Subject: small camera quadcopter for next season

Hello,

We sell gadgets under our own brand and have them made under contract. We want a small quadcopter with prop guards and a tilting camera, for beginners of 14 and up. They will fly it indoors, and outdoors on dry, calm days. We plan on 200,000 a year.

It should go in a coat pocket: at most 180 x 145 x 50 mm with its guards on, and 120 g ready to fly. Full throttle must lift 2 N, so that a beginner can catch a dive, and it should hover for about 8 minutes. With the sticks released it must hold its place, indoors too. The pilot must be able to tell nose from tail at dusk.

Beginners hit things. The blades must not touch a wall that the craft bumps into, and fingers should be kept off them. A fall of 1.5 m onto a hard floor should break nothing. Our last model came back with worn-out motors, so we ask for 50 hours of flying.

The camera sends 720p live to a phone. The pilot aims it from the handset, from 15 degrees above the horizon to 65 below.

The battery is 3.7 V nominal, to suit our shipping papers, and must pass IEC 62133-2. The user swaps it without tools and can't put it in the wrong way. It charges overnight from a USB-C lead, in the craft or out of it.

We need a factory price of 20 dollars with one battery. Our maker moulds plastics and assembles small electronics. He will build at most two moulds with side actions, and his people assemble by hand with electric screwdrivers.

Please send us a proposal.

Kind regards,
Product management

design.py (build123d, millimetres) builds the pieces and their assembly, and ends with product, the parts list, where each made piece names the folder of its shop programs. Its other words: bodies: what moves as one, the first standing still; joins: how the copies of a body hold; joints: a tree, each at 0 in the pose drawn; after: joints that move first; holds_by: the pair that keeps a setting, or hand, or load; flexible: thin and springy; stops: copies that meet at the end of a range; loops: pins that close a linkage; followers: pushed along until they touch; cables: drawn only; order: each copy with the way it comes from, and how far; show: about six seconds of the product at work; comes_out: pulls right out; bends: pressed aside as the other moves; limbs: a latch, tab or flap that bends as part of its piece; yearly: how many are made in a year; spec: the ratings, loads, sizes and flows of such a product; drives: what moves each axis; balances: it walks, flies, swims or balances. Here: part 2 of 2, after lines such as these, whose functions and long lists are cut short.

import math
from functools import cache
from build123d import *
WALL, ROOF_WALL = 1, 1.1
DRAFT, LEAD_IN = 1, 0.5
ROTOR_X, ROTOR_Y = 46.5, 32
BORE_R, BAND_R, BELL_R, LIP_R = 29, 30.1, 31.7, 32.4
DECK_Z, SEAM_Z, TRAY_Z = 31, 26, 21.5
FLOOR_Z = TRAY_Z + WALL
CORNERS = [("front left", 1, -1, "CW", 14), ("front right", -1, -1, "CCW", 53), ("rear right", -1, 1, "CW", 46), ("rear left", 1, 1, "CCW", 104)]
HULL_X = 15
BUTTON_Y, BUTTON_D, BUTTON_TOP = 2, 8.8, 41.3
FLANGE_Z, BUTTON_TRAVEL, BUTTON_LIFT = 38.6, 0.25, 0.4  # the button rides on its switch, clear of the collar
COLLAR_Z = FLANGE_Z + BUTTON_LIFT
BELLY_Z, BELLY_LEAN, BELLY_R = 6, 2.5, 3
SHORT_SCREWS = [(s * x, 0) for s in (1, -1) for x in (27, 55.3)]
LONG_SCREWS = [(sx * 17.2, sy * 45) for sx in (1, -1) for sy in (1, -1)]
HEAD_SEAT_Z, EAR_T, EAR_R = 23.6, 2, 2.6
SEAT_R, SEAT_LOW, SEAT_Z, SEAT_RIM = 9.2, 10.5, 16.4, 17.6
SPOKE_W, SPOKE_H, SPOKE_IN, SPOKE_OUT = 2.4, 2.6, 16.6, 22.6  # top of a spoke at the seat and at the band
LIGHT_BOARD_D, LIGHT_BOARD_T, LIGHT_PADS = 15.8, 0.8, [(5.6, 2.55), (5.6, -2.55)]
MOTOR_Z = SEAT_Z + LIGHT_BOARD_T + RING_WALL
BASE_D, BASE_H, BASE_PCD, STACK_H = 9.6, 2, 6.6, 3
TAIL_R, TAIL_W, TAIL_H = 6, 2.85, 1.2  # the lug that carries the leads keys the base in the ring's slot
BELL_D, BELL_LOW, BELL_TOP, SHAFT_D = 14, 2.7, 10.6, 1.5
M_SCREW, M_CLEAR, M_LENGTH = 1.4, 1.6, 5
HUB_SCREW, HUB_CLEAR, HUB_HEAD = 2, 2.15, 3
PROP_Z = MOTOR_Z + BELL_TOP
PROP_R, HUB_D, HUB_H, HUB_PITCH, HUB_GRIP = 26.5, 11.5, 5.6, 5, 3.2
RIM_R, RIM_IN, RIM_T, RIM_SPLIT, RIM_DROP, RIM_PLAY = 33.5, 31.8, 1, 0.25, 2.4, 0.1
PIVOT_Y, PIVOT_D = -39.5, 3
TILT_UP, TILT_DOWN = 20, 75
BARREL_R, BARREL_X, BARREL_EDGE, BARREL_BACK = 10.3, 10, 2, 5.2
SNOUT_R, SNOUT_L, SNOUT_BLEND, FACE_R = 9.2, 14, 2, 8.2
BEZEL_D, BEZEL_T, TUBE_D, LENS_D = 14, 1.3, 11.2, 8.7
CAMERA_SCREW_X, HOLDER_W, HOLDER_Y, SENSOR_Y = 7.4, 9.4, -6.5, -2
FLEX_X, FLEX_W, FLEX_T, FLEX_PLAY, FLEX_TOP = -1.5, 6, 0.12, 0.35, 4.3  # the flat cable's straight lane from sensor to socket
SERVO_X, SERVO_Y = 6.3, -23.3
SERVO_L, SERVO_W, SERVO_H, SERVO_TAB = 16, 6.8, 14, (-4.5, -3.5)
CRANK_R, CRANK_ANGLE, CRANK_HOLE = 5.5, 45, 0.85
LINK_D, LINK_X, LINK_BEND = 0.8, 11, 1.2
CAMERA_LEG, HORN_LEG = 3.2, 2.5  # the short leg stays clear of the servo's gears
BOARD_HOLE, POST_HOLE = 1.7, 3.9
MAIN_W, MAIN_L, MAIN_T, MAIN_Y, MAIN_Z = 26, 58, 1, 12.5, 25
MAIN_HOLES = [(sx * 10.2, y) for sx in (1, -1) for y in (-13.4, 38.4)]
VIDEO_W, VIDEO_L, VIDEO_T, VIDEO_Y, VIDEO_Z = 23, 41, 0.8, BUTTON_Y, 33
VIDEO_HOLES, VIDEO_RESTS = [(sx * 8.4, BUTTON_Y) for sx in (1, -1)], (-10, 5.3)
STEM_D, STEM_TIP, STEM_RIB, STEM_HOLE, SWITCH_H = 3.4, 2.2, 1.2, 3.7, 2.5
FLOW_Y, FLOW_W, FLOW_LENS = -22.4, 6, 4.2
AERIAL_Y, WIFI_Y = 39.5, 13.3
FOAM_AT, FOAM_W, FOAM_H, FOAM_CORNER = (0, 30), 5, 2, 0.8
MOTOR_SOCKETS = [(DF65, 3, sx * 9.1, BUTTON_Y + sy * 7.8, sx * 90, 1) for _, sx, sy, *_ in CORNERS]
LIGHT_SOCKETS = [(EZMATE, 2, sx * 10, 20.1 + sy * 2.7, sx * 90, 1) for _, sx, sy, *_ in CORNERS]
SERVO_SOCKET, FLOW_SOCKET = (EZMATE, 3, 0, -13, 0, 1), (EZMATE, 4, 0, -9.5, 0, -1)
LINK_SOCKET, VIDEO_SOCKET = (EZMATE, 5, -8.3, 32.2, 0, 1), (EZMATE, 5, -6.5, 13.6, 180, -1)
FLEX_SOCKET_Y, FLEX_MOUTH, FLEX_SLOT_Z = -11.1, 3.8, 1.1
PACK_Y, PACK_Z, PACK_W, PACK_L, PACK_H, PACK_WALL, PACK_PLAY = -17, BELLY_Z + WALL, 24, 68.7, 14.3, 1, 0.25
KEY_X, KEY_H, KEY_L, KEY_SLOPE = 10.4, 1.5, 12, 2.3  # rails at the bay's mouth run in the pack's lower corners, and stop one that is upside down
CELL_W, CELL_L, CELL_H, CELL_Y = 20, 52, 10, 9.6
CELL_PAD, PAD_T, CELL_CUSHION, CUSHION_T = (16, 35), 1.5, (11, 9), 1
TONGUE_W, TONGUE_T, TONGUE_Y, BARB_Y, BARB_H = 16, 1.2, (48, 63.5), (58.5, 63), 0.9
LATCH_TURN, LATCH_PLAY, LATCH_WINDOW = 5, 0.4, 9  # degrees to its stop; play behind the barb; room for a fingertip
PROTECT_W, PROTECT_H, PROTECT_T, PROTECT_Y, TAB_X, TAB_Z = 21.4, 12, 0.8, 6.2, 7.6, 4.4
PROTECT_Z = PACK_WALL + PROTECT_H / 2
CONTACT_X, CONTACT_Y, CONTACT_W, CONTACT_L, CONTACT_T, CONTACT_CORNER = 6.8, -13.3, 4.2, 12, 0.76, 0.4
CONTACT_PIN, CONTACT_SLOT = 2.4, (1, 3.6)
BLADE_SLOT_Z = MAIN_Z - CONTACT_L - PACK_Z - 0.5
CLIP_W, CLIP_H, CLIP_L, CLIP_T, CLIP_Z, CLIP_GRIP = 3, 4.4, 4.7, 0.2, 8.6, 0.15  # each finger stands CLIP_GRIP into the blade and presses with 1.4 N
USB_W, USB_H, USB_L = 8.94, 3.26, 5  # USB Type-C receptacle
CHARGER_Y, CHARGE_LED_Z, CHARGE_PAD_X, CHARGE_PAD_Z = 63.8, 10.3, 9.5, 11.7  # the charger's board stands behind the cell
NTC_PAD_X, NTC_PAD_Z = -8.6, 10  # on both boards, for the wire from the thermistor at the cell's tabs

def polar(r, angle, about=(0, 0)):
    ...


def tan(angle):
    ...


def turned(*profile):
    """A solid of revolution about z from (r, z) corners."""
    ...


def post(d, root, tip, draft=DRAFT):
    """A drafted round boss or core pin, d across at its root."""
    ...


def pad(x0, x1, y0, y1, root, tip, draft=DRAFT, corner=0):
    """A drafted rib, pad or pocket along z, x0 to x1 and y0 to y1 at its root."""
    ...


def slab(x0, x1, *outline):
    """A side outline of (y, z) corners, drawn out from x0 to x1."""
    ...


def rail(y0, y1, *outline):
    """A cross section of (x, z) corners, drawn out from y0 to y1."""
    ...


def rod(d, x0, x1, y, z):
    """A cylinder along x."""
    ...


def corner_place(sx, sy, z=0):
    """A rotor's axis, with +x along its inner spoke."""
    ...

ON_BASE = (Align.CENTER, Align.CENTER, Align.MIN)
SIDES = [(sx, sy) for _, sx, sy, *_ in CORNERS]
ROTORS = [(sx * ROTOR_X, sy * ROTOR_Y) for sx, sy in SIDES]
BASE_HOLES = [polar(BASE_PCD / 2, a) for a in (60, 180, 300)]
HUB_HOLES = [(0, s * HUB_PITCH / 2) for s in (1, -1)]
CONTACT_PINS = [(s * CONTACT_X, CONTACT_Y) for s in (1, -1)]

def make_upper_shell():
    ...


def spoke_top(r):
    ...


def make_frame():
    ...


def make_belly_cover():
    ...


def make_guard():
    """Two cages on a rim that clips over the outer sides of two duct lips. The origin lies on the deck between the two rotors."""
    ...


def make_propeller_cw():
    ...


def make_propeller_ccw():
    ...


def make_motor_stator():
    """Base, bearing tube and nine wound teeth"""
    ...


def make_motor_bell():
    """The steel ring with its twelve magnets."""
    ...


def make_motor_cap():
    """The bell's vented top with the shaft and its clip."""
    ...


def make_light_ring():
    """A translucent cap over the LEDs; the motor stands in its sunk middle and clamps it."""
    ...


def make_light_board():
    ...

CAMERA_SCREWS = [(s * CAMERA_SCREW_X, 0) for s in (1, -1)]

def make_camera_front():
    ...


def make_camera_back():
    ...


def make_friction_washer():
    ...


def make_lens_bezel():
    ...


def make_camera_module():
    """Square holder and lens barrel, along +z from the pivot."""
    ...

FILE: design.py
def make_camera_lens():
    with BuildPart() as lens:
        with BuildSketch(Plane.XZ):
            with BuildLine():
                RadiusArc((0, SNOUT_L - 0.3), (2, SNOUT_L - 0.8), 4.25)
                Polyline((2, SNOUT_L - 0.8), (2, SNOUT_L - 1.4), (0, SNOUT_L - 1.4), (0, SNOUT_L - 0.3))
            make_face()
        revolve(axis=Axis.Z)
    return lens.part


def make_power_button():
    """A dished cap on a flange, with a cross-shaped stem down to the switch. The origin is the flange's top."""
    top, r, tip = BUTTON_TOP - FLANGE_Z, BUTTON_D / 2, MAIN_Z + MAIN_T + SWITCH_H - FLANGE_Z
    roof = top - 1.2
    with BuildPart() as button:
        with PolarLocations(0, 2, 0, 180):
            add(pad(-r, r, -STEM_RIB / 2, STEM_RIB / 2, roof, tip, DRAFT / 2))
        add(turned((0, tip), (STEM_TIP / 2, tip), (STEM_D / 2, VIDEO_Z + 1.3 - FLANGE_Z), (r - 0.8, -1), (r - 0.8, roof), (0, roof)), mode=Mode.INTERSECT)
        add(turned((0, roof), (r - 1.1, roof), (r - 1, -1), (r + 1, -1), (r + 1, 0), (r, 0), (r - 0.05, top - 0.3), (r - 0.35, top), (r - 1.4, top),
                   (r - 1.8, top - 0.15), (0, top - 0.15)))
    return button.part


# ---------------------------------------------------------------- tilt drive

def make_servo_case():
    """The origin lies on the output axis, in the face that the gears stand on; the output points to +x."""
    low = -SERVO_W / 2
    with BuildPart() as case:
        add(pad(-SERVO_L, 0, low, -low, low, low + SERVO_H, 0, 0.5))
        add(pad(*SERVO_TAB, low + 0.4, -low - 0.4, low - 2, low + SERVO_H + 2, 0))
        add(rod(SERVO_W - 0.2, 0, 1.5, 0, 0))
        add(rod(4, 0, 1.5, 0, 4))
        add(rod(2.86, -2, 1.5, 0, 0), mode=Mode.SUBTRACT)
    return case.part


def make_servo_horn():
    with BuildPart() as horn:
        add(rod(2.8, -1.9, 1.6, 0, 0))
        add(rod(4.4, 1.6, 3.4, 0, 0))
        with BuildSketch(Plane.YZ.offset(1.6)):
            SlotCenterPoint((CRANK_R / 2, 0), (CRANK_R, 0), 2.8)
            with Locations((CRANK_R, 0)):
                Circle(CRANK_HOLE / 2, mode=Mode.SUBTRACT)
        extrude(amount=1.8)
    return horn.part


def make_tilt_link():
    """A wire staple from the camera's crank hole (y = 0) to the horn; its legs point to -x."""
    span = SERVO_Y - PIVOT_Y
    with BuildPart() as link:
        with BuildLine() as wire:
            FilletPolyline((-CAMERA_LEG, 0), (0, 0), (0, span), (-HORN_LEG, span), radius=LINK_BEND)
        with BuildSketch(Plane.YZ.offset(-CAMERA_LEG)):
            Circle(LINK_D / 2)
        sweep(path=wire.line)
    return link.part


# ---------------------------------------------------------------- boards and their parts

def make_main_board():
    """The origin lies under the middle of the four rotors."""
    with BuildPart() as board:
        with BuildSketch():
            with Locations((0, MAIN_Y)):
                RectangleRounded(MAIN_W, MAIN_L, 2)
            with Locations(*MAIN_HOLES):
                Circle(BOARD_HOLE / 2, mode=Mode.SUBTRACT)
            with Locations(*VIDEO_HOLES):
                Circle(POST_HOLE / 2, mode=Mode.SUBTRACT)
            with Locations(*CONTACT_PINS):
                SlotOverall(CONTACT_SLOT[1], CONTACT_SLOT[0], rotation=90, mode=Mode.SUBTRACT)
        extrude(amount=MAIN_T)
    return board.part


def make_video_board():
    """The origin lies under the middle of the four rotors; the button's stem passes through the large hole."""
    with BuildPart() as board:
        with BuildSketch():
            with Locations((0, VIDEO_Y)):
                RectangleRounded(VIDEO_W, VIDEO_L, 2)
            with Locations(*VIDEO_HOLES):
                Circle(BOARD_HOLE / 2, mode=Mode.SUBTRACT)
            with Locations((0, BUTTON_Y)):
                Circle(STEM_HOLE / 2, mode=Mode.SUBTRACT)
        extrude(amount=VIDEO_T)
    return board.part


def make_pack_board():
    """The outline of both the protection board and the charger's."""
    with BuildPart() as board:
        with BuildSketch() as outline:
            Rectangle(PROTECT_W, PROTECT_H)
            fillet(outline.vertices().group_by(Axis.Y)[0], 1)
            chamfer(outline.vertices().group_by(Axis.Y)[-1], KEY_SLOPE)  # the edge that stands on the tray's floor
        extrude(amount=PROTECT_T)
    return board.part


def make_switch_body():
    with BuildPart() as body:
        Box(4.2, 3.2, SWITCH_H - 0.7, align=ON_BASE)
        with Locations((0, 0, 0.8)):
            Cylinder(1.13, 1, align=ON_BASE, mode=Mode.SUBTRACT)
    return body.part


def make_switch_plunger():
    return post(2.2, 0.8 + BUTTON_TRAVEL, SWITCH_H, 0)


def make_socket(family, ways):
    """A low header: the plug drops in from above, keyed by the rib at the back, and its wires leave to -y."""
    pitch, height, back, mouth, wall = family
    half = ways * pitch / 2
    with BuildPart() as socket:
        add(pad(-half - wall, half + wall, -mouth, back, 0, height, 0))
        add(make_plug(family, ways, 0), mode=Mode.SUBTRACT)
        add(pad(-half, half, -mouth, 0, 0.3, height, 0), mode=Mode.SUBTRACT)
    return socket.part


def make_plug(family, ways, grip=0.02):
    pitch, height, back, mouth, wall = family
    half = ways * pitch / 2
    side = half + wall - 0.6 + grip
    with BuildPart() as plug:
        add(pad(-side, side, 0.4 - mouth, back - 0.5, 0.3, height + 0.15, 0))
        add(pad(half - 1, half - 0.4, back - 1.1, back, 0, height + 1, 0), mode=Mode.SUBTRACT)
    return plug.part


def make_camera_socket():
    """Latching socket for the 12.5 wide end of a 24-way flat cable of 0.5 pitch, which comes from -y."""
    with BuildPart() as socket:
        add(pad(-8.7, 8.7, -FLEX_MOUTH, 0.7, 0, 2, 0))
        add(pad(-6.3, 6.3, -FLEX_MOUTH, 0, FLEX_SLOT_Z - 0.2, FLEX_SLOT_Z + 0.2, 0), mode=Mode.SUBTRACT)
    return socket.part


def make_flow_camera():
    """Lens, holder and sensor board; the origin is the face that sits on the belly's floor."""
    with BuildPart() as camera:
        add(post(FLOW_LENS, -0.9, 0, 0))
        Box(FLOW_W, FLOW_W, 2.6, align=ON_BASE)
        with Locations((0, 0, 2.6)):
            Box(FLOW_W + 2, FLOW_W + 2, 0.8, align=ON_BASE)
    return camera.part


def foam_pad(width, length, thickness):
    with BuildPart() as foam:
        with BuildSketch():
            RectangleRounded(width, length, FOAM_CORNER)
        extrude(amount=thickness)
    return foam.part


def make_barometer_foam():
    """Open cells and no adhesive. It lies in the frame's pocket; the barometer under the main board dents it by 0.5 and breathes through it."""
    return foam_pad(FOAM_W, FOAM_W, FOAM_H)


CONTACT_HALF = [(CONTACT_W / 2, -CONTACT_L), (CONTACT_W / 2, 0), (CONTACT_PIN / 2, 0), (CONTACT_PIN / 2, MAIN_T + 0.8)]
CONTACT_OUTLINE = CONTACT_HALF + [(-y, z) for y, z in CONTACT_HALF[::-1]]


def make_battery_contact():
    """A stiff blade on a flat pin, edge on to the battery. The origin is the shoulder that stops on the main board's underside."""
    with BuildPart() as contact:
        with BuildSketch(Plane.YZ) as outline:
            Polygon(*CONTACT_OUTLINE, align=None)
            fillet(outline.vertices(), CONTACT_CORNER)
        extrude(amount=CONTACT_T / 2, both=True)
    return contact.part


def make_blade_clip():
    """Two pairs of fingers on a foot that is soldered at z = 0; the blade comes from +z."""
    root, throat = (CLIP_W - CLIP_T) / 2, (CONTACT_T + CLIP_T) / 2 - CLIP_GRIP
    finger = [(root, CLIP_T / 2), (root, 1), (throat, CLIP_L - 1.2), (throat, CLIP_L - 0.8), (root - 0.3, CLIP_L)]
    with BuildPart() as clip:
        with BuildSketch(Plane.XZ):
            with BuildLine():
                FilletPolyline(*[(-x, z) for x, z in finger[::-1]], *finger, radius=1.5 * CLIP_T)
            trace(line_width=CLIP_T)
        extrude(amount=CLIP_H / 2, both=True)
        add(pad(-CLIP_W, CLIP_W, -0.2, 0.2, 1, CLIP_L + 1, 0), mode=Mode.SUBTRACT)
    return clip.part


def make_charging_socket():
    """An upright USB Type-C receptacle: shell and tongue."""
    with BuildPart() as socket:
        with BuildSketch():
            SlotOverall(USB_W, USB_H)
        extrude(amount=USB_L)
        with BuildSketch(Plane.XY.offset(USB_L)):
            SlotOverall(8.34, 2.56)
            Rectangle(6.69, 0.7, mode=Mode.SUBTRACT)
        extrude(amount=0.4 - USB_L, mode=Mode.SUBTRACT)
    return socket.part


# ---------------------------------------------------------------- battery cartridge: the origin is the middle of its lower front edge

def pack_outline(inset, z):
    """The tray's plan at a height; it widens toward the lid."""
    less = inset + (PACK_H - PACK_WALL - z) * tan(DRAFT / 2)
    return less - PACK_W / 2, PACK_W / 2 - less, less, PACK_L + 1 - less


def blade_slots(root, tip):
    """The ways of the two blades through the pack's front and lid."""
    return [pad(s * (CONTACT_X - 0.85), s * (CONTACT_X + 0.85), -1, CONTACT_Y + CONTACT_W / 2 + 0.3 - PACK_Y, root, tip, DRAFT / 2) for s in (1, -1)]


def charging_port():
    """The slot in the pack's tail that the USB socket drops into; the lid's tab closes it above the socket."""
    half, low, rim = USB_W / 2 + 0.1, PROTECT_Z - USB_H / 2 - 0.1, PACK_H - PACK_WALL
    side = [(half - 1, low), (half, low + 1), (half + (rim - low) * tan(DRAFT), rim)]
    return rail(PACK_L - 1, PACK_L + 2, *side, *[(-x, z) for x, z in side[::-1]])


@cache
def make_battery_tray():
    rim, w, inside = PACK_H - PACK_WALL, PACK_WALL, PACK_W / 2 - PACK_WALL
    half = lambda z: HULL_X - 0.3 - (SEAM_Z - PACK_Z - z) * tan(BELLY_LEAN)
    with BuildPart() as tray:
        add(pad(*pack_outline(0, rim), rim, 0, DRAFT / 2, 1.5))
        fillet(tray.edges().group_by(Axis.Z)[0], 1.2)
        add(Solid.make_loft([Wire.make_polygon([(-half(z), PACK_L - 0.2 + d, z), (half(z), PACK_L - 0.2 + d, z), (half(z), PACK_L + 1 - d, z), (-half(z), PACK_L + 1 - d, z)])
                             for z, d in ((2, 0.1), (rim, 0))], ruled=True))  # finger grips that close the belly's tail
        add(pad(*pack_outline(w, rim), rim, w, DRAFT / 2, 0.5), mode=Mode.SUBTRACT)
        for s in (1, -1):
            toe = PROTECT_W / 2 + 0.1 - KEY_SLOPE
            add(rail(w - 0.1, PACK_L + 0.1, (s * toe, w), (s * (inside + 0.1), w), (s * (inside + 0.1), w + inside + 0.1 - toe)))  # wall over the keyway
            for y in [board + step for board in (PROTECT_Y, CHARGER_Y) for step in (-1.2, PROTECT_T + 0.1)]:  # slots for the two boards
                add(pad(s * (PROTECT_W / 2 - 0.9), s * (inside + 0.6), y, y + 1.1, w, rim - 2, DRAFT / 2))
            add(pad(s * KEY_X, s * HULL_X, -1, PACK_L + 2, 0, KEY_H, 0), mode=Mode.SUBTRACT)
        add([*blade_slots(rim, BLADE_SLOT_Z), charging_port()], mode=Mode.SUBTRACT)
        add(pad(-TONGUE_W / 2, TONGUE_W / 2, TONGUE_Y[0] - 2, TONGUE_Y[1], w, TONGUE_T, 0))
        with BuildSketch():  # the latch's tongue
            with Locations((0, TONGUE_Y[0])):
                Rectangle(TONGUE_W + 2, TONGUE_Y[1] - TONGUE_Y[0] + 1, align=(Align.CENTER, Align.MIN))
                Rectangle(TONGUE_W, TONGUE_Y[1] - TONGUE_Y[0], align=(Align.CENTER, Align.MIN), mode=Mode.SUBTRACT)
        extrude(amount=2 * w, mode=Mode.SUBTRACT)
        add(slab(-TONGUE_W / 2, TONGUE_W / 2, (BARB_Y[0], 0), (BARB_Y[0] + 2, -BARB_H), (BARB_Y[1], -BARB_H), (BARB_Y[1], 0)))
    return tray.part


def make_battery_lid():
    rim = PACK_H - PACK_WALL
    with BuildPart() as lid:
        add(pad(*pack_outline(0, rim), rim, PACK_H, DRAFT, 1.5))
        chamfer(lid.edges().group_by(Axis.Z)[-1], 0.3)
        add(blade_slots(PACK_H, rim), mode=Mode.SUBTRACT)
        for s in (1, -1):  # lips that locate it for welding
            add(pad(s * (PACK_W / 2 - PACK_WALL - 1), s * (PACK_W / 2 - PACK_WALL - 0.1), CELL_Y, CHARGER_Y - 0.2, rim, rim - 0.7, 0))
        add(pad(-6, 6, PROTECT_Y + PROTECT_T + 0.1, PROTECT_Y + PROTECT_T + 1.1, rim, rim - 0.7, 0))
        stop = TONGUE_T + (BARB_Y[1] - TONGUE_Y[0]) * tan(LATCH_TURN)
        add(pad(-6, 6, BARB_Y[1] - 1.1, BARB_Y[1] + 0.1, rim, stop, DRAFT / 2))  # end wall behind the cell, and the latch's stop
        with GridLocations(USB_W - 2, 0, 2, 1):  # ribs that back the charger's board against the plug
            add(pad(-0.55, 0.55, BARB_Y[1] - 0.5, CHARGER_Y - 0.05, rim, PROTECT_Z - USB_H, DRAFT / 2))
        socket_top = PROTECT_Z + USB_H / 2 + 0.1
        add(pad(-USB_W / 2, USB_W / 2, PACK_L - 0.2, PACK_L + 0.95, rim, socket_top, DRAFT / 2))  # tab over the USB socket
        add(pad(-0.8, 0.8, PACK_L - 1, PACK_L + 2, socket_top, CHARGE_LED_Z + 0.8), mode=Mode.SUBTRACT)  # notch for the charge light
    return lid.part


def make_cell_pad():
    """Foam tape that beds the cell on the tray's floor: it holds 280 N, three times the jolt of a fall from 1.5 m."""
    return foam_pad(*CELL_PAD, PAD_T)


def make_cell_cushion():
    """Foam between the cell's sealed end and the protection board's parts; the tabs pass beside it."""
    return foam_pad(*CELL_CUSHION, CUSHION_T)


def make_cell():
    with BuildPart() as cell:
        Box(CELL_W, CELL_L, CELL_H, align=(Align.CENTER, Align.MIN, Align.MIN))
        fillet(cell.edges().filter_by(Axis.Y), 1.5)
    return cell.part


# ---------------------------------------------------------------- screws

@cache
def pan_screw(d, length, head_d, head_h, point):
    with BuildPart() as screw:
        add(turned((0, -length), (0.15 if point else d / 2 - 0.15, -length), (d / 2, (point or 0.15) - length), (d / 2, 0), (head_d / 2, 0), (head_d / 2, 0.6 * head_h), (0.35 * head_d, head_h), (0, head_h)))
        with Locations((0, 0, head_h)), PolarLocations(0, 2, 0, 180):
            Box(0.55 * head_d, 0.35, 1.2 * head_h, mode=Mode.SUBTRACT)
    return screw.part


def make_tapping_screw(d, length):
    return pan_screw(d, length, round(1.9 * d, 1), round(0.83 * d, 2), 0.8 * d)


def make_motor_screw():
    return pan_screw(M_SCREW, M_LENGTH, 2.5, 0.8, 0)


def make_propeller_screw():
    return pan_screw(HUB_SCREW, M_LENGTH, HUB_HEAD, 0.6, 0)


# ---------------------------------------------------------------- places

CAMERA = Location((0, PIVOT_Y, SEAM_Z), (-TILT_UP, 0, 0))
CRANK_Y, CRANK_Z = polar(CRANK_R, CRANK_ANGLE, (0, SEAM_Z))
PACK = Location((0, PACK_Y, PACK_Z))
CELL_Z = PACK_WALL + PAD_T
FORWARD, AFT = (Location((0, 0, 0), (turn, 0, 0)) for turn in (90, -90))  # for what stands on a face that looks to the nose, or to the tail
SIGHT = CAMERA * FORWARD
UPWARD = Location((0, 0, 0), (180, 0, 0))  # for screws that are driven from below
ROTOR_PLACES = [Location((sx * ROTOR_X, sy * ROTOR_Y, 0), angle) for _, sx, sy, _, angle in CORNERS]


def socket_place(socket, board_z=MAIN_Z, board_t=MAIN_T):
    *_, x, y, turn, side = socket
    return Location((x, y, board_z + board_t * (side > 0)), turn) * Location((0, 0, 0), (0, 90 - 90 * side, 0))


FIVE_WAY = [socket_place(LINK_SOCKET), socket_place(VIDEO_SOCKET, VIDEO_Z, VIDEO_T)]

if __name__ == "__main__":
    stator, bell, cap = make_motor_stator(), make_motor_bell(), make_motor_cap()
    light_ring, light_board, contact = make_light_ring(), make_light_board(), make_battery_contact()
    lift = lambda z, x=0, y=0: Location((x, y, z))
    assembly = Compound(children=[
        Location() * make_frame(),  # Frame-1
        Location() * make_upper_shell(),  # Upper shell-1
        Location() * make_belly_cover(),  # Belly cover-1
        *[Location((s * ROTOR_X, 0, DECK_Z), 90 - 90 * s) * make_guard() for s in (1, -1)],  # Guard
        *[corner_place(*side, SEAT_Z) * light_board for side in SIDES[:2]],  # Front light board
        *[corner_place(*side, SEAT_Z) * light_board for side in SIDES[2:]],  # Rear light board
        *[corner_place(*side, SEAT_Z + LIGHT_BOARD_T) * light_ring for side in SIDES[:2]],  # Front light ring
        *[corner_place(*side, SEAT_Z + LIGHT_BOARD_T) * light_ring for side in SIDES[2:]],  # Rear light ring
        *[corner_place(*side, MOTOR_Z) * stator for side in SIDES],  # Motor stator
        *[place * lift(MOTOR_Z) * bell for place in ROTOR_PLACES],  # Motor bell
        *[place * lift(MOTOR_Z) * cap for place in ROTOR_PLACES],  # Motor cap
        *[corner_place(*side, SEAT_Z - 1.2) * Location(at) * UPWARD * make_motor_screw() for side in SIDES for at in BASE_HOLES],  # Motor screw
        *[place * lift(PROP_Z) * make_propeller_cw() for place in ROTOR_PLACES[::2]],  # Propeller CW
        *[place * lift(PROP_Z) * make_propeller_ccw() for place in ROTOR_PLACES[1::2]],  # Propeller CCW
        *[place * lift(PROP_Z + HUB_GRIP, *at) * make_propeller_screw() for place in ROTOR_PLACES for at in HUB_HOLES],  # Propeller screw
        CAMERA * make_camera_front(),  # Camera front-1
        CAMERA * make_camera_back(),  # Camera back-1
        SIGHT * make_camera_module(),  # Camera module-1
        SIGHT * make_camera_lens(),  # Camera lens-1
        SIGHT * lift(SNOUT_L - BEZEL_T) * make_lens_bezel(),  # Lens bezel-1
        *[SIGHT * lift(-1.2, *at) * UPWARD * make_tapping_screw(1.4, 5) for at in CAMERA_SCREWS],  # Camera screw
        CAMERA * Location((-BARREL_X, 0, 0), (0, -90, 0)) * make_friction_washer(),  # Friction washer-1
        Location((SERVO_X, SERVO_Y, SEAM_Z)) * make_servo_case(),  # Servo case-1
        Location((SERVO_X, SERVO_Y, SEAM_Z), (CRANK_ANGLE, 0, 0)) * make_servo_horn(),  # Servo horn-1
        Location((LINK_X, PIVOT_Y + CRANK_Y, CRANK_Z)) * make_tilt_link(),  # Tilt link-1
        lift(MAIN_Z) * make_main_board(),  # Main board-1
        lift(VIDEO_Z) * make_video_board(),  # Video board-1
        *[lift(MAIN_Z + MAIN_T, *at) * make_tapping_screw(1.4, 4) for at in MAIN_HOLES],  # Board screw
        *[lift(VIDEO_Z + VIDEO_T, *at) * make_tapping_screw(1.4, 4) for at in VIDEO_HOLES],  # Board screw
        *[socket_place(socket) * make_socket(*socket[:2]) for socket in MOTOR_SOCKETS],  # Motor socket
        *[socket_place(socket) * make_plug(*socket[:2]) for socket in MOTOR_SOCKETS],  # Motor plug
        *[socket_place(socket) * make_socket(*socket[:2]) for socket in LIGHT_SOCKETS],  # Light socket
        *[socket_place(socket) * make_plug(*socket[:2]) for socket in LIGHT_SOCKETS],  # Light plug
        *[place * make_socket(*LINK_SOCKET[:2]) for place in FIVE_WAY],  # Five-way socket
        *[place * make_plug(*LINK_SOCKET[:2]) for place in FIVE_WAY],  # Five-way plug
        socket_place(SERVO_SOCKET) * make_socket(*SERVO_SOCKET[:2]),  # Servo socket-1
        socket_place(SERVO_SOCKET) * make_plug(*SERVO_SOCKET[:2]),  # Servo plug-1
        socket_place(FLOW_SOCKET) * make_socket(*FLOW_SOCKET[:2]),  # Flow socket-1
        socket_place(FLOW_SOCKET) * make_plug(*FLOW_SOCKET[:2]),  # Flow plug-1
        lift(VIDEO_Z + VIDEO_T, FLEX_X, FLEX_SOCKET_Y) * make_camera_socket(),  # Camera socket-1
        lift(MAIN_Z + MAIN_T, 0, BUTTON_Y) * make_switch_body(),  # Switch body-1
        lift(MAIN_Z + MAIN_T, 0, BUTTON_Y) * make_switch_plunger(),  # Switch plunger-1
        lift(FLANGE_Z, 0, BUTTON_Y) * make_power_button(),  # Power button-1
        lift(FLOOR_Z, *FOAM_AT) * make_barometer_foam(),  # Barometer foam-1
        lift(BELLY_Z + WALL, 0, FLOW_Y) * make_flow_camera(),  # Flow camera-1
        *[lift(MAIN_Z, *at) * contact for at in CONTACT_PINS],  # Battery contact
        PACK * make_battery_tray(),  # Battery tray-1
        PACK * make_battery_lid(),  # Battery lid-1
        PACK * lift(CELL_Z, 0, CELL_Y) * make_cell(),  # Cell-1
        PACK * lift(PACK_WALL, 0, CELL_Y + 1 + CELL_PAD[1] / 2) * make_cell_pad(),  # Cell pad-1
        PACK * lift(CELL_Z + CELL_H / 2, 0, CELL_Y) * FORWARD * make_cell_cushion(),  # Cell cushion-1
        PACK * lift(PROTECT_Z, 0, PROTECT_Y) * AFT * make_pack_board(),  # Protection board-1
        *[PACK * lift(CLIP_Z, s * CONTACT_X, PROTECT_Y) * FORWARD * make_blade_clip() for s in (1, -1)],  # Blade clip
        PACK * lift(PROTECT_Z, 0, CHARGER_Y) * AFT * make_pack_board(),  # Charger board-1
        PACK * lift(PROTECT_Z, 0, CHARGER_Y + PROTECT_T) * AFT * make_charging_socket(),  # Charging socket-1
        *[lift(HEAD_SEAT_Z, *at) * UPWARD * make_tapping_screw(1.7, 6) for at in SHORT_SCREWS],  # Shell screw
        *[lift(TRAY_Z - EAR_T, *at) * UPWARD * make_tapping_screw(1.7, 10) for at in LONG_SCREWS],  # Belly screw
    ])



def through(place, body, *stations):
    """Cable stations (point, direction), given about a place."""
    turn = Location((0, 0, 0), place.orientation)
    point = lambda at, p: [round(v, 2) for v in (at * Location(p)).position]
    return [[body, point(place, p), point(turn, way)] for p, way in stations]


def at_plug(socket, k, inward=True, *board):
    """The last station of wire k, at its plug."""
    (pitch, height, _, mouth, _), ways = socket[:2]
    return through(socket_place(socket, *board), "frame", (((k - (ways - 1) / 2) * pitch, 0.4 - mouth, height / 2 + 0.2), (0, 1 if inward else -1, 0)))


def lead(colours, d, stations, socket):
    """The wires of one lead, side by side; stations gives each wire's way from its number and its offset."""
    return [{"d": d, "finish": colour + " plastic", "through": stations(k, k - (len(colours) - 1) / 2) + at_plug(socket, k)} for k, colour in enumerate(colours)]


def along_spoke(across, depth):
    """Stations under the inner spoke's roof."""
    return [((r, across, spoke_top(r) - depth), (1, 0, (SPOKE_OUT - SPOKE_IN) / (BORE_R - SEAT_R))) for r in (15, 21, 26)]


def motor_lead(side, socket):
    """Three 24 AWG wires side by side, from the motor's lug along the spoke and up through the floor."""
    return lead(["black", "dark red", "dark blue"], 0.9, lambda k, o: through(
        corner_place(*side), "frame", *[((TAIL_R - 0.9, -0.95 * o, z), (0, 0, -1)) for z in (MOTOR_Z, SEAT_Z + 1)],
        ((TAIL_R + 0.15, -0.95 * o, SEAT_Z - 1.55), (1, 0, -1)), ((SEAT_R - 0.5, -0.95 * o, SEAT_Z - 2.6), (1, 0, 0)),
        *along_spoke(-0.95 * o, 1.5), ((BAND_R + 0.6, -0.95 * o, TRAY_Z - 0.5), (1, 0, 0.15)), ((34.8, -0.95 * o, FLOOR_Z + 0.7), (1, 0, 1.3))), socket)


def light_lead(side, socket):
    """Two wires below the motor's, which then run aft beside the main board, under the motor leads."""
    sx, sy = side

    def stations(k, o):
        lane, z = MAIN_W / 2 + 1.1 + 0.65 * sy + 0.6 * sx * o, FLOOR_Z + 1.1 - 0.3 * sy
        back = [((sx * 17.3, 7 + 0.6 * sx * o, z), (-sx, 0, 0))] if sy > 0 else []
        return through(corner_place(*side), "frame", ((*LIGHT_PADS[k], SEAT_Z), (0, 0, -1)), ((7.7, -1.7 * o, SEAT_Z - 4.2), (1, 0.9 * o, 0)), *along_spoke(-0.9 * o, 2.4),
                       ((BAND_R + 1.5, -0.9 * o, TRAY_Z - 1.3), (1, 0, 0.1)), ((36.2, -0.9 * o, FLOOR_Z - 0.1), (1, 0, 0.6))) + \
            through(HERE, "frame", *back, ((sx * lane, 9.6, z), (0, 1, 0)), ((sx * (lane + 1.4), socket[3] - 4.5, z + 0.6), (0.2 * sx, 1, 0.4)))
    return lead(["red", "black"], 0.5, stations, socket)


HERE = Location()
SERVO_LEAD = lead(["black", "red", "white"], 0.5, lambda k, o: through(
    HERE, "frame", ((-7.5, SERVO_Y + SERVO_W / 2, 30.5 + 0.7 * o), (1, 0.8, -0.2)), ((-3.2 + o, -18.6, 28.2 + 0.5 * o), (1, 0, -0.5))), SERVO_SOCKET)
# 54 long, so that it is plugged in with the belly cover 30 off; it folds into an S between the bulkhead and the fence
FLOW_LEAD = lead(["black", "red", "white", "yellow"], 0.5, lambda k, o: through(
    HERE, "frame", *[((x, FLOW_Y - 1 + 0.6 * o, BELLY_Z + WALL + z), way) for x, z, way in [
        (4, 3, (1, 0, 0)), (8, 3, (1, 0, 0)), (10.4, 5.4, (0, 0, 1)), (8, 7.8, (-1, 0, 0)), (-8, 7.8, (-1, 0, 0)), (-10.4, 10.2, (0, 0, 1)), (-8, 12.6, (1, 0, 0)), (-4.5, 12.6, (1, 0, 0))]],
    ((-o, -19.6, TRAY_Z - 1.8), (0, 1, 0.3)), ((-o, -17.7, TRAY_Z), (0, 0.6, 1))), FLOW_SOCKET)
LINK_LEAD = lead(["black", "red", "white", "yellow", "green"], 0.5, lambda k, o: at_plug(VIDEO_SOCKET, k, False, VIDEO_Z, VIDEO_T) + through(
    HERE, "frame", ((-6.8 + 1.2 * o, 21, 32), (0, 1, -0.1)), ((-7.4 + 1.2 * o, 24, 29.5), (0, 0.3, -1))), LINK_SOCKET)
# The flat cable is folded down over the module's back and taped to the servo's front. The 19 between the two hang as one open loop
# through the middle of the barrel, which bends no tighter than R 2.6 over the whole tilt. It is drawn by its thickness
SERVO_FRONT, SERVO_TOP = SERVO_Y - SERVO_W / 2, SEAM_Z - SERVO_W / 2 + SERVO_H
CAMERA_FLEX = {"d": FLEX_T, "finish": "amber plastic", "through": [
    *through(CAMERA, "camera", ((FLEX_X, SENSOR_Y + FLEX_T / 2, HOLDER_W / 2), (0, 0, -1)), ((FLEX_X, SENSOR_Y + 0.15, 2), (0, 0.1, -1))),
    *through(HERE, "frame", *[((FLEX_X, y, z), (0, *way)) for y, z, way in [
        (PIVOT_Y + 4.7, SEAM_Z - 2.2, (1, 0)), (SERVO_FRONT - 3.4, SEAM_Z - 1.2, (1, 0.5)), (SERVO_FRONT - 0.1, SEAM_Z + 3, (0, 1)), (SERVO_FRONT - 0.3, SERVO_TOP - 0.5, (0, 1)),
        (SERVO_FRONT + 1.2, SERVO_TOP + 1, (1, 0)), (SERVO_FRONT + SERVO_W - 1, SERVO_TOP + 0.7, (1, -0.2)), (FLEX_SOCKET_Y - FLEX_MOUTH, VIDEO_Z + VIDEO_T + FLEX_SLOT_Z, (1, 0)),
        (FLEX_SOCKET_Y, VIDEO_Z + VIDEO_T + FLEX_SLOT_Z, (1, 0))]])]}
AERIALS = [
    {"d": 0.6, "finish": "white plastic", "through": through(HERE, "frame", ((0, AERIAL_Y, MAIN_Z + MAIN_T), (0, 0, 1)), ((4, 43.5, 31), (1, 0, 0.1)), ((9, 38, 32), (0, -1, 0)), ((9, 25, 32), (0, -1, 0)))},
    {"d": 0.8, "finish": "grey plastic", "through": through(HERE, "frame", ((5, WIFI_Y + 5.7, 36.4), (0, 1, 0)), ((0, 32, 35.5), (-0.5, 1, -0.1)), ((-4, 45, 33.5), (-0.2, 1, -0.1)))}]
# The cell's tabs are strips 3 wide, drawn by their thickness
CELL_TABS = [{"d": 0.3, "finish": "nickel", "through": through(PACK, "battery", ((s * TAB_X, CELL_Y, TAB_Z), (0, -1, 0)), ((s * TAB_X, PROTECT_Y + PROTECT_T, TAB_Z), (0, -1, 0)))} for s in (1, -1)]
# The charger's two wires lie in the tray's upper corners, beside the cell
CHARGE_LEAD = [{"d": 0.5, "finish": colour + " plastic", "through": through(PACK, "battery", *[((s * (CHARGE_PAD_X + out), y, CHARGE_PAD_Z + out / 4), (0, 1, 0)) for y, out in [
    (PROTECT_Y + PROTECT_T, 0), (CELL_Y + 0.4, 0.85), (CELL_Y + CELL_L - 0.8, 0.85), (CHARGER_Y, 0)]])} for s, colour in ((1, "red"), (-1, "black"))]
# The thermistor's wire lies flat on both pads, and runs over the cell's rounded edge beside the black one
NTC_LANE = (0.6 - CELL_W / 2, CELL_Z + CELL_H + 0.3)
NTC_WIRE = {"d": 0.5, "finish": "white plastic", "through": through(
    PACK, "battery", ((NTC_PAD_X, PROTECT_Y + PROTECT_T + 0.25, NTC_PAD_Z), (0, 0, 1)),
    *[((NTC_LANE[0], y, NTC_LANE[1]), (0, 1, 0)) for y in (CELL_Y + 0.4, CELL_Y + CELL_L - 0.7)], ((NTC_PAD_X, CHARGER_Y - 0.25, NTC_PAD_Z), (0, 0, -1)))}


def copies(name, *numbers):
    return [f"{name}-{n}" for n in numbers]


def moulded(folder, finish, material="ABS", **more):
    return {"folder": folder, "material": material, "finish": finish, **more}


def foam(folder):
    return {"folder": folder, "material": "foam", "finish": "black foam"}


def threads(d, places, top, depth, male=False):
    return [{"male": male, "d": d, "pitch": {M_SCREW: 0.3, HUB_SCREW: 0.4}[d], "from": [x, y, top], "to": [x, y, top - depth]} for x, y in places]


def machine_screw(d, grams):
    return {"bought": f"pan head screw M{d}x{M_LENGTH}, cross recess, with locking patch", "material": "steel", "finish": "blackened steel", "grams": grams,
            "threads": threads(d, [(0, 0)], 0, M_LENGTH, True)}


def put(names, way, travel=30):
    return {"put": names if isinstance(names, list) else [names], "from": list(way), "travel": travel}


GREY, BLACK = "#b0b6bc plastic", "#17181b plastic"
ALL, UP, DOWN = (1, 2, 3, 4), (0, 0, 1), (0, 0, -1)
AHEAD = (0, -math.cos(math.radians(TILT_UP)), math.sin(math.radians(TILT_UP)))
BEHIND = tuple(-v for v in AHEAD)
MOTOR = "brushless outrunner motor 1103 10000 KV, 3.7 V 3 A"
SERVO = "micro servo 2 g, 14 x 6.8 x 16, 3.7 V 0.2 A, with horn"
MODULE = "camera module 720p 2.8 V with lens and 24-way flat cable"
SWITCH = "tactile switch PTS810 16 V 50 mA"
# name, kind, amperes, grams of socket and of plug, copies
PLUGS = [("Motor", "Hirose DF65 3-way", 4, 0.08, 4), ("Light", "Molex Pico-EZmate 2-way", 3, 0.02, 4), ("Five-way", "Molex Pico-EZmate 5-way", 3, 0.04, 2),
         ("Flow", "Molex Pico-EZmate 4-way", 3, 0.04, 1), ("Servo", "Molex Pico-EZmate 3-way", 3, 0.04, 1)]
LIGHTS = [(end, n) for end in ("Front", "Rear") for n in (1, 2)]
ON_MAIN_BOARD = [*copies("Motor socket", *ALL), *copies("Light socket", *ALL), "Five-way socket-1", "Servo socket-1"]
CLIPS = copies("Blade clip", 1, 2)
PROPELLERS = ["Propeller CW-1", "Propeller CCW-1", "Propeller CW-2", "Propeller CCW-2"]
ROTOR_NAMES = [name + " rotor" for name, *_ in CORNERS]
TILT = TILT_UP + TILT_DOWN


def spin(turns, **more):
    return {**{name: 360 * turns for name in ROTOR_NAMES}, **more}


product = {
    "name": "Ducted toy quadcopter with a tilting camera",
    "yearly": 200000,
    "pieces": {
        "Frame": moulded("frame", "#9a9fa6 plastic"),
        "Upper shell": moulded("upper_shell", GREY),
        "Belly cover": moulded("belly_cover", "#9a9fa6 plastic"),
        "Guard": moulded("guard", "#b8bcc1 plastic"),
        "Propeller CW": moulded("propeller_cw", BLACK, "PA6"),

        "Propeller CCW": moulded("propeller_ccw", BLACK, "PA6"),
        "Front light ring": moulded("light_ring", "#2a35ff plastic", "PC"),
        "Rear light ring": moulded("light_ring", "#f0202c plastic", "PC"),
        "Camera front": moulded("camera_front", GREY),
        "Camera back": moulded("camera_back", GREY),
        "Lens bezel": moulded("lens_bezel", BLACK),
        "Power button": moulded("power_button", GREY),
        "Battery tray": moulded("battery_tray", GREY, "ABS V0"),
        "Battery lid": moulded("battery_lid", GREY, "ABS V0"),
        "Tilt link": {"folder": "tilt_link", "material": "stainless steel 304", "finish": "stainless steel"},
        "Battery contact": {"folder": "battery_contact", "material": "brass C260", "finish": "gold"},
        "Barometer foam": foam("barometer_foam"),
        "Friction washer": foam("friction_washer"),
        "Cell pad": foam("cell_pad"),
        "Cell cushion": foam("cell_cushion"),
        "Main board": {"folder": "main_board", "material": "FR4", "finish": "green plastic"},
        "Video board": {"folder": "video_board", "material": "FR4", "finish": "green plastic"},
        "Protection board": {"folder": "protection_board", "material": "FR4", "finish": "green plastic"},
        "Charger board": {"folder": "charger_board", "material": "FR4", "finish": "green plastic"},
        "Front light board": {"folder": "front_light_board", "material": "FR4", "finish": "white plastic"},
        "Rear light board": {"folder": "rear_light_board", "material": "FR4", "finish": "white plastic"},
        "Motor stator": {"bought": MOTOR, "material": "steel", "finish": "copper", "grams": 2.2, "threads": threads(M_SCREW, BASE_HOLES, BASE_H, BASE_H)},
        "Motor bell": {"bought": MOTOR, "material": "steel", "finish": "#b5a37c paint", "grams": 1.1},
        "Motor cap": {"bought": MOTOR, "material": "aluminium", "finish": "black paint", "grams": 0.7, "threads": threads(HUB_SCREW, HUB_HOLES, BELL_TOP, 2)},
        "Servo case": {"bought": SERVO, "material": "plastic", "finish": "black plastic", "grams": 1.9},
        "Servo horn": {"bought": SERVO, "material": "plastic", "finish": "white plastic", "grams": 0.1},
        "Camera module": {"bought": MODULE, "material": "plastic", "finish": "black plastic", "grams": 1.2},
        "Camera lens": {"bought": MODULE, "material": "glass", "finish": "#5a4a48 plastic", "grams": 0.03},
        "Flow camera": {"bought": "optical flow camera module 3 V 20 mA", "material": "plastic", "finish": "black plastic", "grams": 0.4},
        "Cell": {"bought": "lithium polymer pouch cell 102052, 3.7 V 950 mAh 20C", "material": "aluminium", "finish": "aluminium", "grams": 18.5},
        "Switch body": {"bought": SWITCH, "material": "plastic", "finish": "nickel", "grams": 0.05},
        "Switch plunger": {"bought": SWITCH, "material": "plastic", "finish": "black plastic", "grams": 0.01},
        **{f"{name} {part}": {"bought": f"{kind} {part} {amperes} A", "material": "plastic", "finish": finish, "grams": grams}
           for name, kind, amperes, grams, _ in PLUGS for part, finish in (("socket", "black plastic"), ("plug", "white plastic"))},
        "Camera socket": {"bought": "flat cable socket TE 2-1734839-4, 24-way, 0.5 A", "material": "plastic", "finish": "white plastic", "grams": 0.2},
        "Blade clip": {"bought": "surface-mount clip for a 0.8 blade, four gold-plated fingers, 20 A", "material": "phosphor bronze", "finish": "gold", "grams": 0.1, "flexible": True},
        "Charging socket": {"bought": "USB-C receptacle, upright, 6-way, 5 V 3 A", "material": "steel", "finish": "nickel", "grams": 0.3},
        "Motor screw": machine_screw(M_SCREW, 0.08),
        "Propeller screw": machine_screw(HUB_SCREW, 0.13),
        "Camera screw": {"bought": "TAPPING 1.4x5"},
        "Board screw": {"bought": "TAPPING 1.4x4"},
        "Shell screw": {"bought": "TAPPING 1.7x6"},
        "Belly screw": {"bought": "TAPPING 1.7x10"},
    },
    "bodies": {
        "frame": ["Frame-1"],
        **{name: [f"Motor bell-{n}", f"Motor cap-{n}", prop, *copies("Propeller screw", 2 * n - 1, 2 * n)] for n, name, prop in zip(ALL, ROTOR_NAMES, PROPELLERS)},
        "camera": ["Camera front-1", "Camera back-1", "Camera module-1", "Camera lens-1", "Lens bezel-1", "Friction washer-1", *copies("Camera screw", 1, 2)],
        "horn": ["Servo horn-1"],
        "link": ["Tilt link-1"],
        "button": ["Power button-1"],
        "plunger": ["Switch plunger-1"],
        "battery": ["Battery tray-1", "Battery lid-1", "Cell-1", "Cell pad-1", "Cell cushion-1", "Protection board-1", *CLIPS, "Charger board-1", "Charging socket-1"],
    },
    "joins": [
        *[[guard, "Upper shell-1", "snap"] for guard in copies("Guard", 1, 2)],
        ["Lens bezel-1", "Camera front-1", "glue"],
        ["Camera lens-1", "Camera module-1", "glue"],
        ["Camera module-1", "Camera front-1", "glue"],
        ["Flow camera-1", "Belly cover-1", "glue"],
        ["Servo case-1", "Frame-1", "glue"],
        ["Cell pad-1", "Battery tray-1", "glue"],
        ["Cell-1", "Cell pad-1", "glue"],
        ["Cell cushion-1", "Cell-1", "glue"],
        ["Battery lid-1", "Battery tray-1", "weld"],
        *[[part, "Main board-1", "solder"] for part in [*ON_MAIN_BOARD, "Flow socket-1", "Switch body-1", *copies("Battery contact", 1, 2)]],
        *[[part, "Video board-1", "solder"] for part in ("Five-way socket-2", "Camera socket-1")],
        *[[clip, "Protection board-1", "solder"] for clip in CLIPS],
        ["Charging socket-1", "Charger board-1", "solder"],
        *[[f"{name} plug-{n}", f"{name} socket-{n}", "press"] for name, *_, count in PLUGS for n in ALL[:count]],
    ],
    "joints": [
        *[{"name": name, "type": "hinge", "on": "frame", "moves": name, "at": [x, y, PROP_Z], "axis": [0, 0, 1 if corner[3] == "CCW" else -1]}
          for name, (x, y), corner in zip(ROTOR_NAMES, ROTORS, CORNERS)],
        {"name": "tilt servo", "type": "hinge", "on": "frame", "moves": "horn", "at": [SERVO_X, SERVO_Y, SEAM_Z], "axis": [1, 0, 0], "range": [0, TILT]},
        # Link and camera don't turn all round: the loop takes both through the servo's range
        {"name": "link", "type": "hinge", "on": "horn", "moves": "link", "at": [SERVO_X + 2.8, SERVO_Y + CRANK_Y, CRANK_Z], "axis": [1, 0, 0]},
        {"name": "camera tilt", "type": "hinge", "on": "frame", "moves": "camera", "at": [0, PIVOT_Y, SEAM_Z], "axis": [1, 0, 0], "holds_by": ["Friction washer-1", "Frame-1"]},
        {"name": "button", "type": "slide", "on": "frame", "moves": "button", "at": [0, BUTTON_Y, COLLAR_Z], "axis": [0, 0, -1], "range": [-BUTTON_LIFT, BUTTON_TRAVEL],
         "holds_by": ["Power button-1", "Switch plunger-1"]},
        {"name": "switch", "type": "slide", "on": "frame", "moves": "plunger", "at": [0, BUTTON_Y, MAIN_Z + MAIN_T + SWITCH_H / 2], "axis": [0, 0, -1], "range": [0, BUTTON_TRAVEL],
         "holds_by": ["Switch plunger-1", "Switch body-1"]},
        {"name": "battery", "type": "slide", "on": "frame", "moves": "battery", "at": [0, PACK_Y + PACK_L / 2, PACK_Z + PACK_H / 2], "axis": [0, 1, 0], "range": [0, PACK_L + 3],
         "comes_out": True, "after": {"latch": LATCH_TURN}, "holds_by": ["Battery tray-1", "Belly cover-1"]},
    ],
    "loops": [{"between": ["link", "camera"], "at": [BARREL_X - 0.8, PIVOT_Y + CRANK_Y, CRANK_Z], "axis": [1, 0, 0]}],
    "limbs": [{"name": "latch", "of": "Battery tray-1", "box": [[-TONGUE_W / 2 - 0.4, TONGUE_Y[0], -BARB_H - 0.2], [TONGUE_W / 2 + 0.4, TONGUE_Y[1] + 0.4, TONGUE_T + 0.1]],
               "at": [0, PACK_Y + TONGUE_Y[0], PACK_Z + TONGUE_T / 2], "axis": [1, 0, 0], "range": [0, LATCH_TURN]}],
    "stops": [
        {"joint": "button", "at": -BUTTON_LIFT, "between": ["Power button-1", "Upper shell-1"]},
        {"joint": "switch", "at": BUTTON_TRAVEL, "between": ["Switch plunger-1", "Switch body-1"]},
        {"joint": "battery", "at": 0, "between": ["Battery tray-1", "Belly cover-1"]},
        {"joint": "latch", "at": LATCH_TURN, "between": ["latch", "Battery lid-1"]},
    ],
    "followers": [{"joint": "switch", "between": ["Switch plunger-1", "Power button-1"], "toward": -1}],
    "bends": [[f"Blade clip-{n}", f"Battery contact-{n}"] for n in (1, 2)],
    # 10000 KV gives 0.95 mN m an ampere, after 0.25 A for its own losses: 3 A for good, 4 A for seconds.
    # Each rotor hovers at 18000 rpm on 1.5 mN m and 1.9 A; at full throttle it lifts 0.5 N at 25000 rpm on 3.5 A.
    "drives": [
        *[{"joint": name, "by": [f"Motor stator-{n}", f"Motor cap-{n}"], "rated": 0.0026, "peak": 0.0035, "speed": 150000} for n, name in zip(ALL, ROTOR_NAMES)],
        {"joint": "tilt servo", "by": ["Servo case-1", "Servo horn-1"], "rated": 0.008, "peak": 0.015, "speed": 60},
    ],
    "balances": True,
    # Rails
    #   VBAT 3.0 to 4.2 V, 6 A in hover, 15 A for seconds at full throttle, when it may sag to 2.8 V: cell, 20 A fuse and protection,
    #   two blades in four-finger clips, planes of the main board.
    #   USB 5 V 0.3 A: the charger in the battery's tail, two wires to the protection board, and a third to the cell's thermistor there.
    #   3V0 0.1 A: regulator on the main board, latched by the button, for controller, sensors, radio and flow camera, which work down to 2 V.
    #   4V 0.4 A: step-up converter on the video board, which works down to 2 V and takes 0.7 A at most from VBAT through the link lead.
    #   3V3 0.4 A, 2V8 and 1V2 0.1 A: regulators behind it, for the Wi-Fi module and the camera.
    # Loads
    #   Each motor, 3 A (4 A for seconds): its own three-phase bridge, three 24 AWG wires and a 4 A plug, which passes the slots in ring, board, seat
    #   and floor. Back-EMF against a star point stands for an encoder; a driver that loses it, as on a blocked propeller, shuts its bridge.
    #   The drivers sleep on VBAT while the craft is off, with their throttle lines pulled low.
    #   Each light board, 30 mA: VBAT and a low-side switch, two-way plug.
    #   Servo, 0.2 A: VBAT through a switch that follows 3V0, and one pulse line, three-way plug. Flow camera: 3V0 and a serial pair, four-way plug.
    #   Camera: flat cable to the video board. Stop: the button or the handset makes the controller shut all four bridges.
    "cables": [*[wire for side, motor, light in zip(SIDES, MOTOR_SOCKETS, LIGHT_SOCKETS) for wire in motor_lead(side, motor) + light_lead(side, light)],
               *SERVO_LEAD, *FLOW_LEAD, *LINK_LEAD, CAMERA_FLEX, *AERIALS, *CELL_TABS, *CHARGE_LEAD, NTC_WIRE],
    "order": [
        put("Frame-1", UP),
        # One corner at a time: each lead's plug goes down through the slots first, and one arm holds the motor while the other drives its screws
        *[step for n, (end, k) in zip(ALL, LIGHTS) for step in (
            put(f"{end} light board-{k}", UP),
            put(f"{end} light ring-{k}", UP),
            put([f"Motor stator-{n}", f"Motor bell-{n}", f"Motor cap-{n}"], UP),
            put(copies("Motor screw", 3 * n - 2, 3 * n - 1, 3 * n), DOWN))],
        put("Barometer foam-1", UP),
        {"group": "flight board", "steps": [
            put("Main board-1", UP),
            put(ON_MAIN_BOARD, UP),
            put(["Switch body-1", "Switch plunger-1"], UP),
            put(["Flow socket-1", *copies("Battery contact", 1, 2)], DOWN)]},
        put("@flight board", UP),
        put([*copies("Board screw", *ALL), *copies("Motor plug", *ALL), *copies("Light plug", *ALL)], UP),
        {"group": "camera", "steps": [
            put("Camera front-1", AHEAD),
            put(["Camera module-1", "Camera lens-1"], BEHIND),
            put("Camera back-1", BEHIND),
            put(copies("Camera screw", 1, 2), BEHIND),
            put("Lens bezel-1", AHEAD),
            put("Friction washer-1", (-1, 0, 0))]},
        put(["Servo case-1", "Servo horn-1"], UP),
        put("Servo plug-1", UP),
        put("@camera", UP),
        put("Tilt link-1", (1, 0, 0), 5),
        {"group": "video", "steps": [put("Video board-1", UP), put("Camera socket-1", UP), put("Five-way socket-2", DOWN), put("Five-way plug-2", DOWN)]},
        put("@video", UP),
        # The link lead's free end is plugged in, and the flat cable latched in its socket, both in the open; no wire goes to the shell
        put([*copies("Board screw", 5, 6), "Five-way plug-1"], UP),
        put("Power button-1", UP),
        put("Upper shell-1", UP),
        put(copies("Shell screw", *ALL), DOWN),
        {"group": "belly", "steps": [put("Belly cover-1", DOWN), put("Flow camera-1", UP)]},
        put("Flow plug-1", DOWN),
        put("@belly", DOWN),
        put(copies("Belly screw", *ALL), DOWN),
        put(PROPELLERS, UP),
        put(copies("Propeller screw", *range(1, 9)), UP),
        put(copies("Guard", 1, 2), UP),
        {"group": "cartridge", "steps": [
            put("Battery tray-1", UP),
            put("Cell pad-1", UP),
            {"group": "protection", "steps": [put("Protection board-1", UP), put(CLIPS, (0, -1, 0))]},
            {"group": "charger", "steps": [put("Charger board-1", UP), put("Charging socket-1", (0, 1, 0))]},
            {"group": "cell", "steps": [put("Cell-1", UP), put("Cell cushion-1", (0, -1, 0))]},
            put(["@protection", "@cell", "@charger"], UP),  # together, as tabs and wires are already soldered
            put("Battery lid-1", UP)]},
        put("@cartridge", (0, 1, 0), PACK_L + 10),
    ],
    "show": [
        {"move": {"button": BUTTON_TRAVEL}, "seconds": 0.3},
        {"move": {"button": 0}, "light": True, "seconds": 0.3},
        {"move": spin(2, **{"tilt servo": TILT_UP}), "seconds": 1.2},
        {"move": spin(9, **{"tilt servo": TILT}), "seconds": 1.8, "steady": True},
        {"move": spin(16, **{"tilt servo": 0}), "seconds": 1.8, "steady": True},
        {"move": spin(18), "seconds": 0.9},
    ],
    "spec": {
        "grams": 93,
        "size": [2 * (ROTOR_X + RIM_R), 2 * (ROTOR_Y + RIM_R), 42],
        "loads": [{"on": f"Motor stator-{n}", "newtons": 0.5, "way": [0, 0, 1]} for n in ALL],  # full thrust
        "volts": 3.7, "watts": 22, "run_hours": 0.13,
    },
}
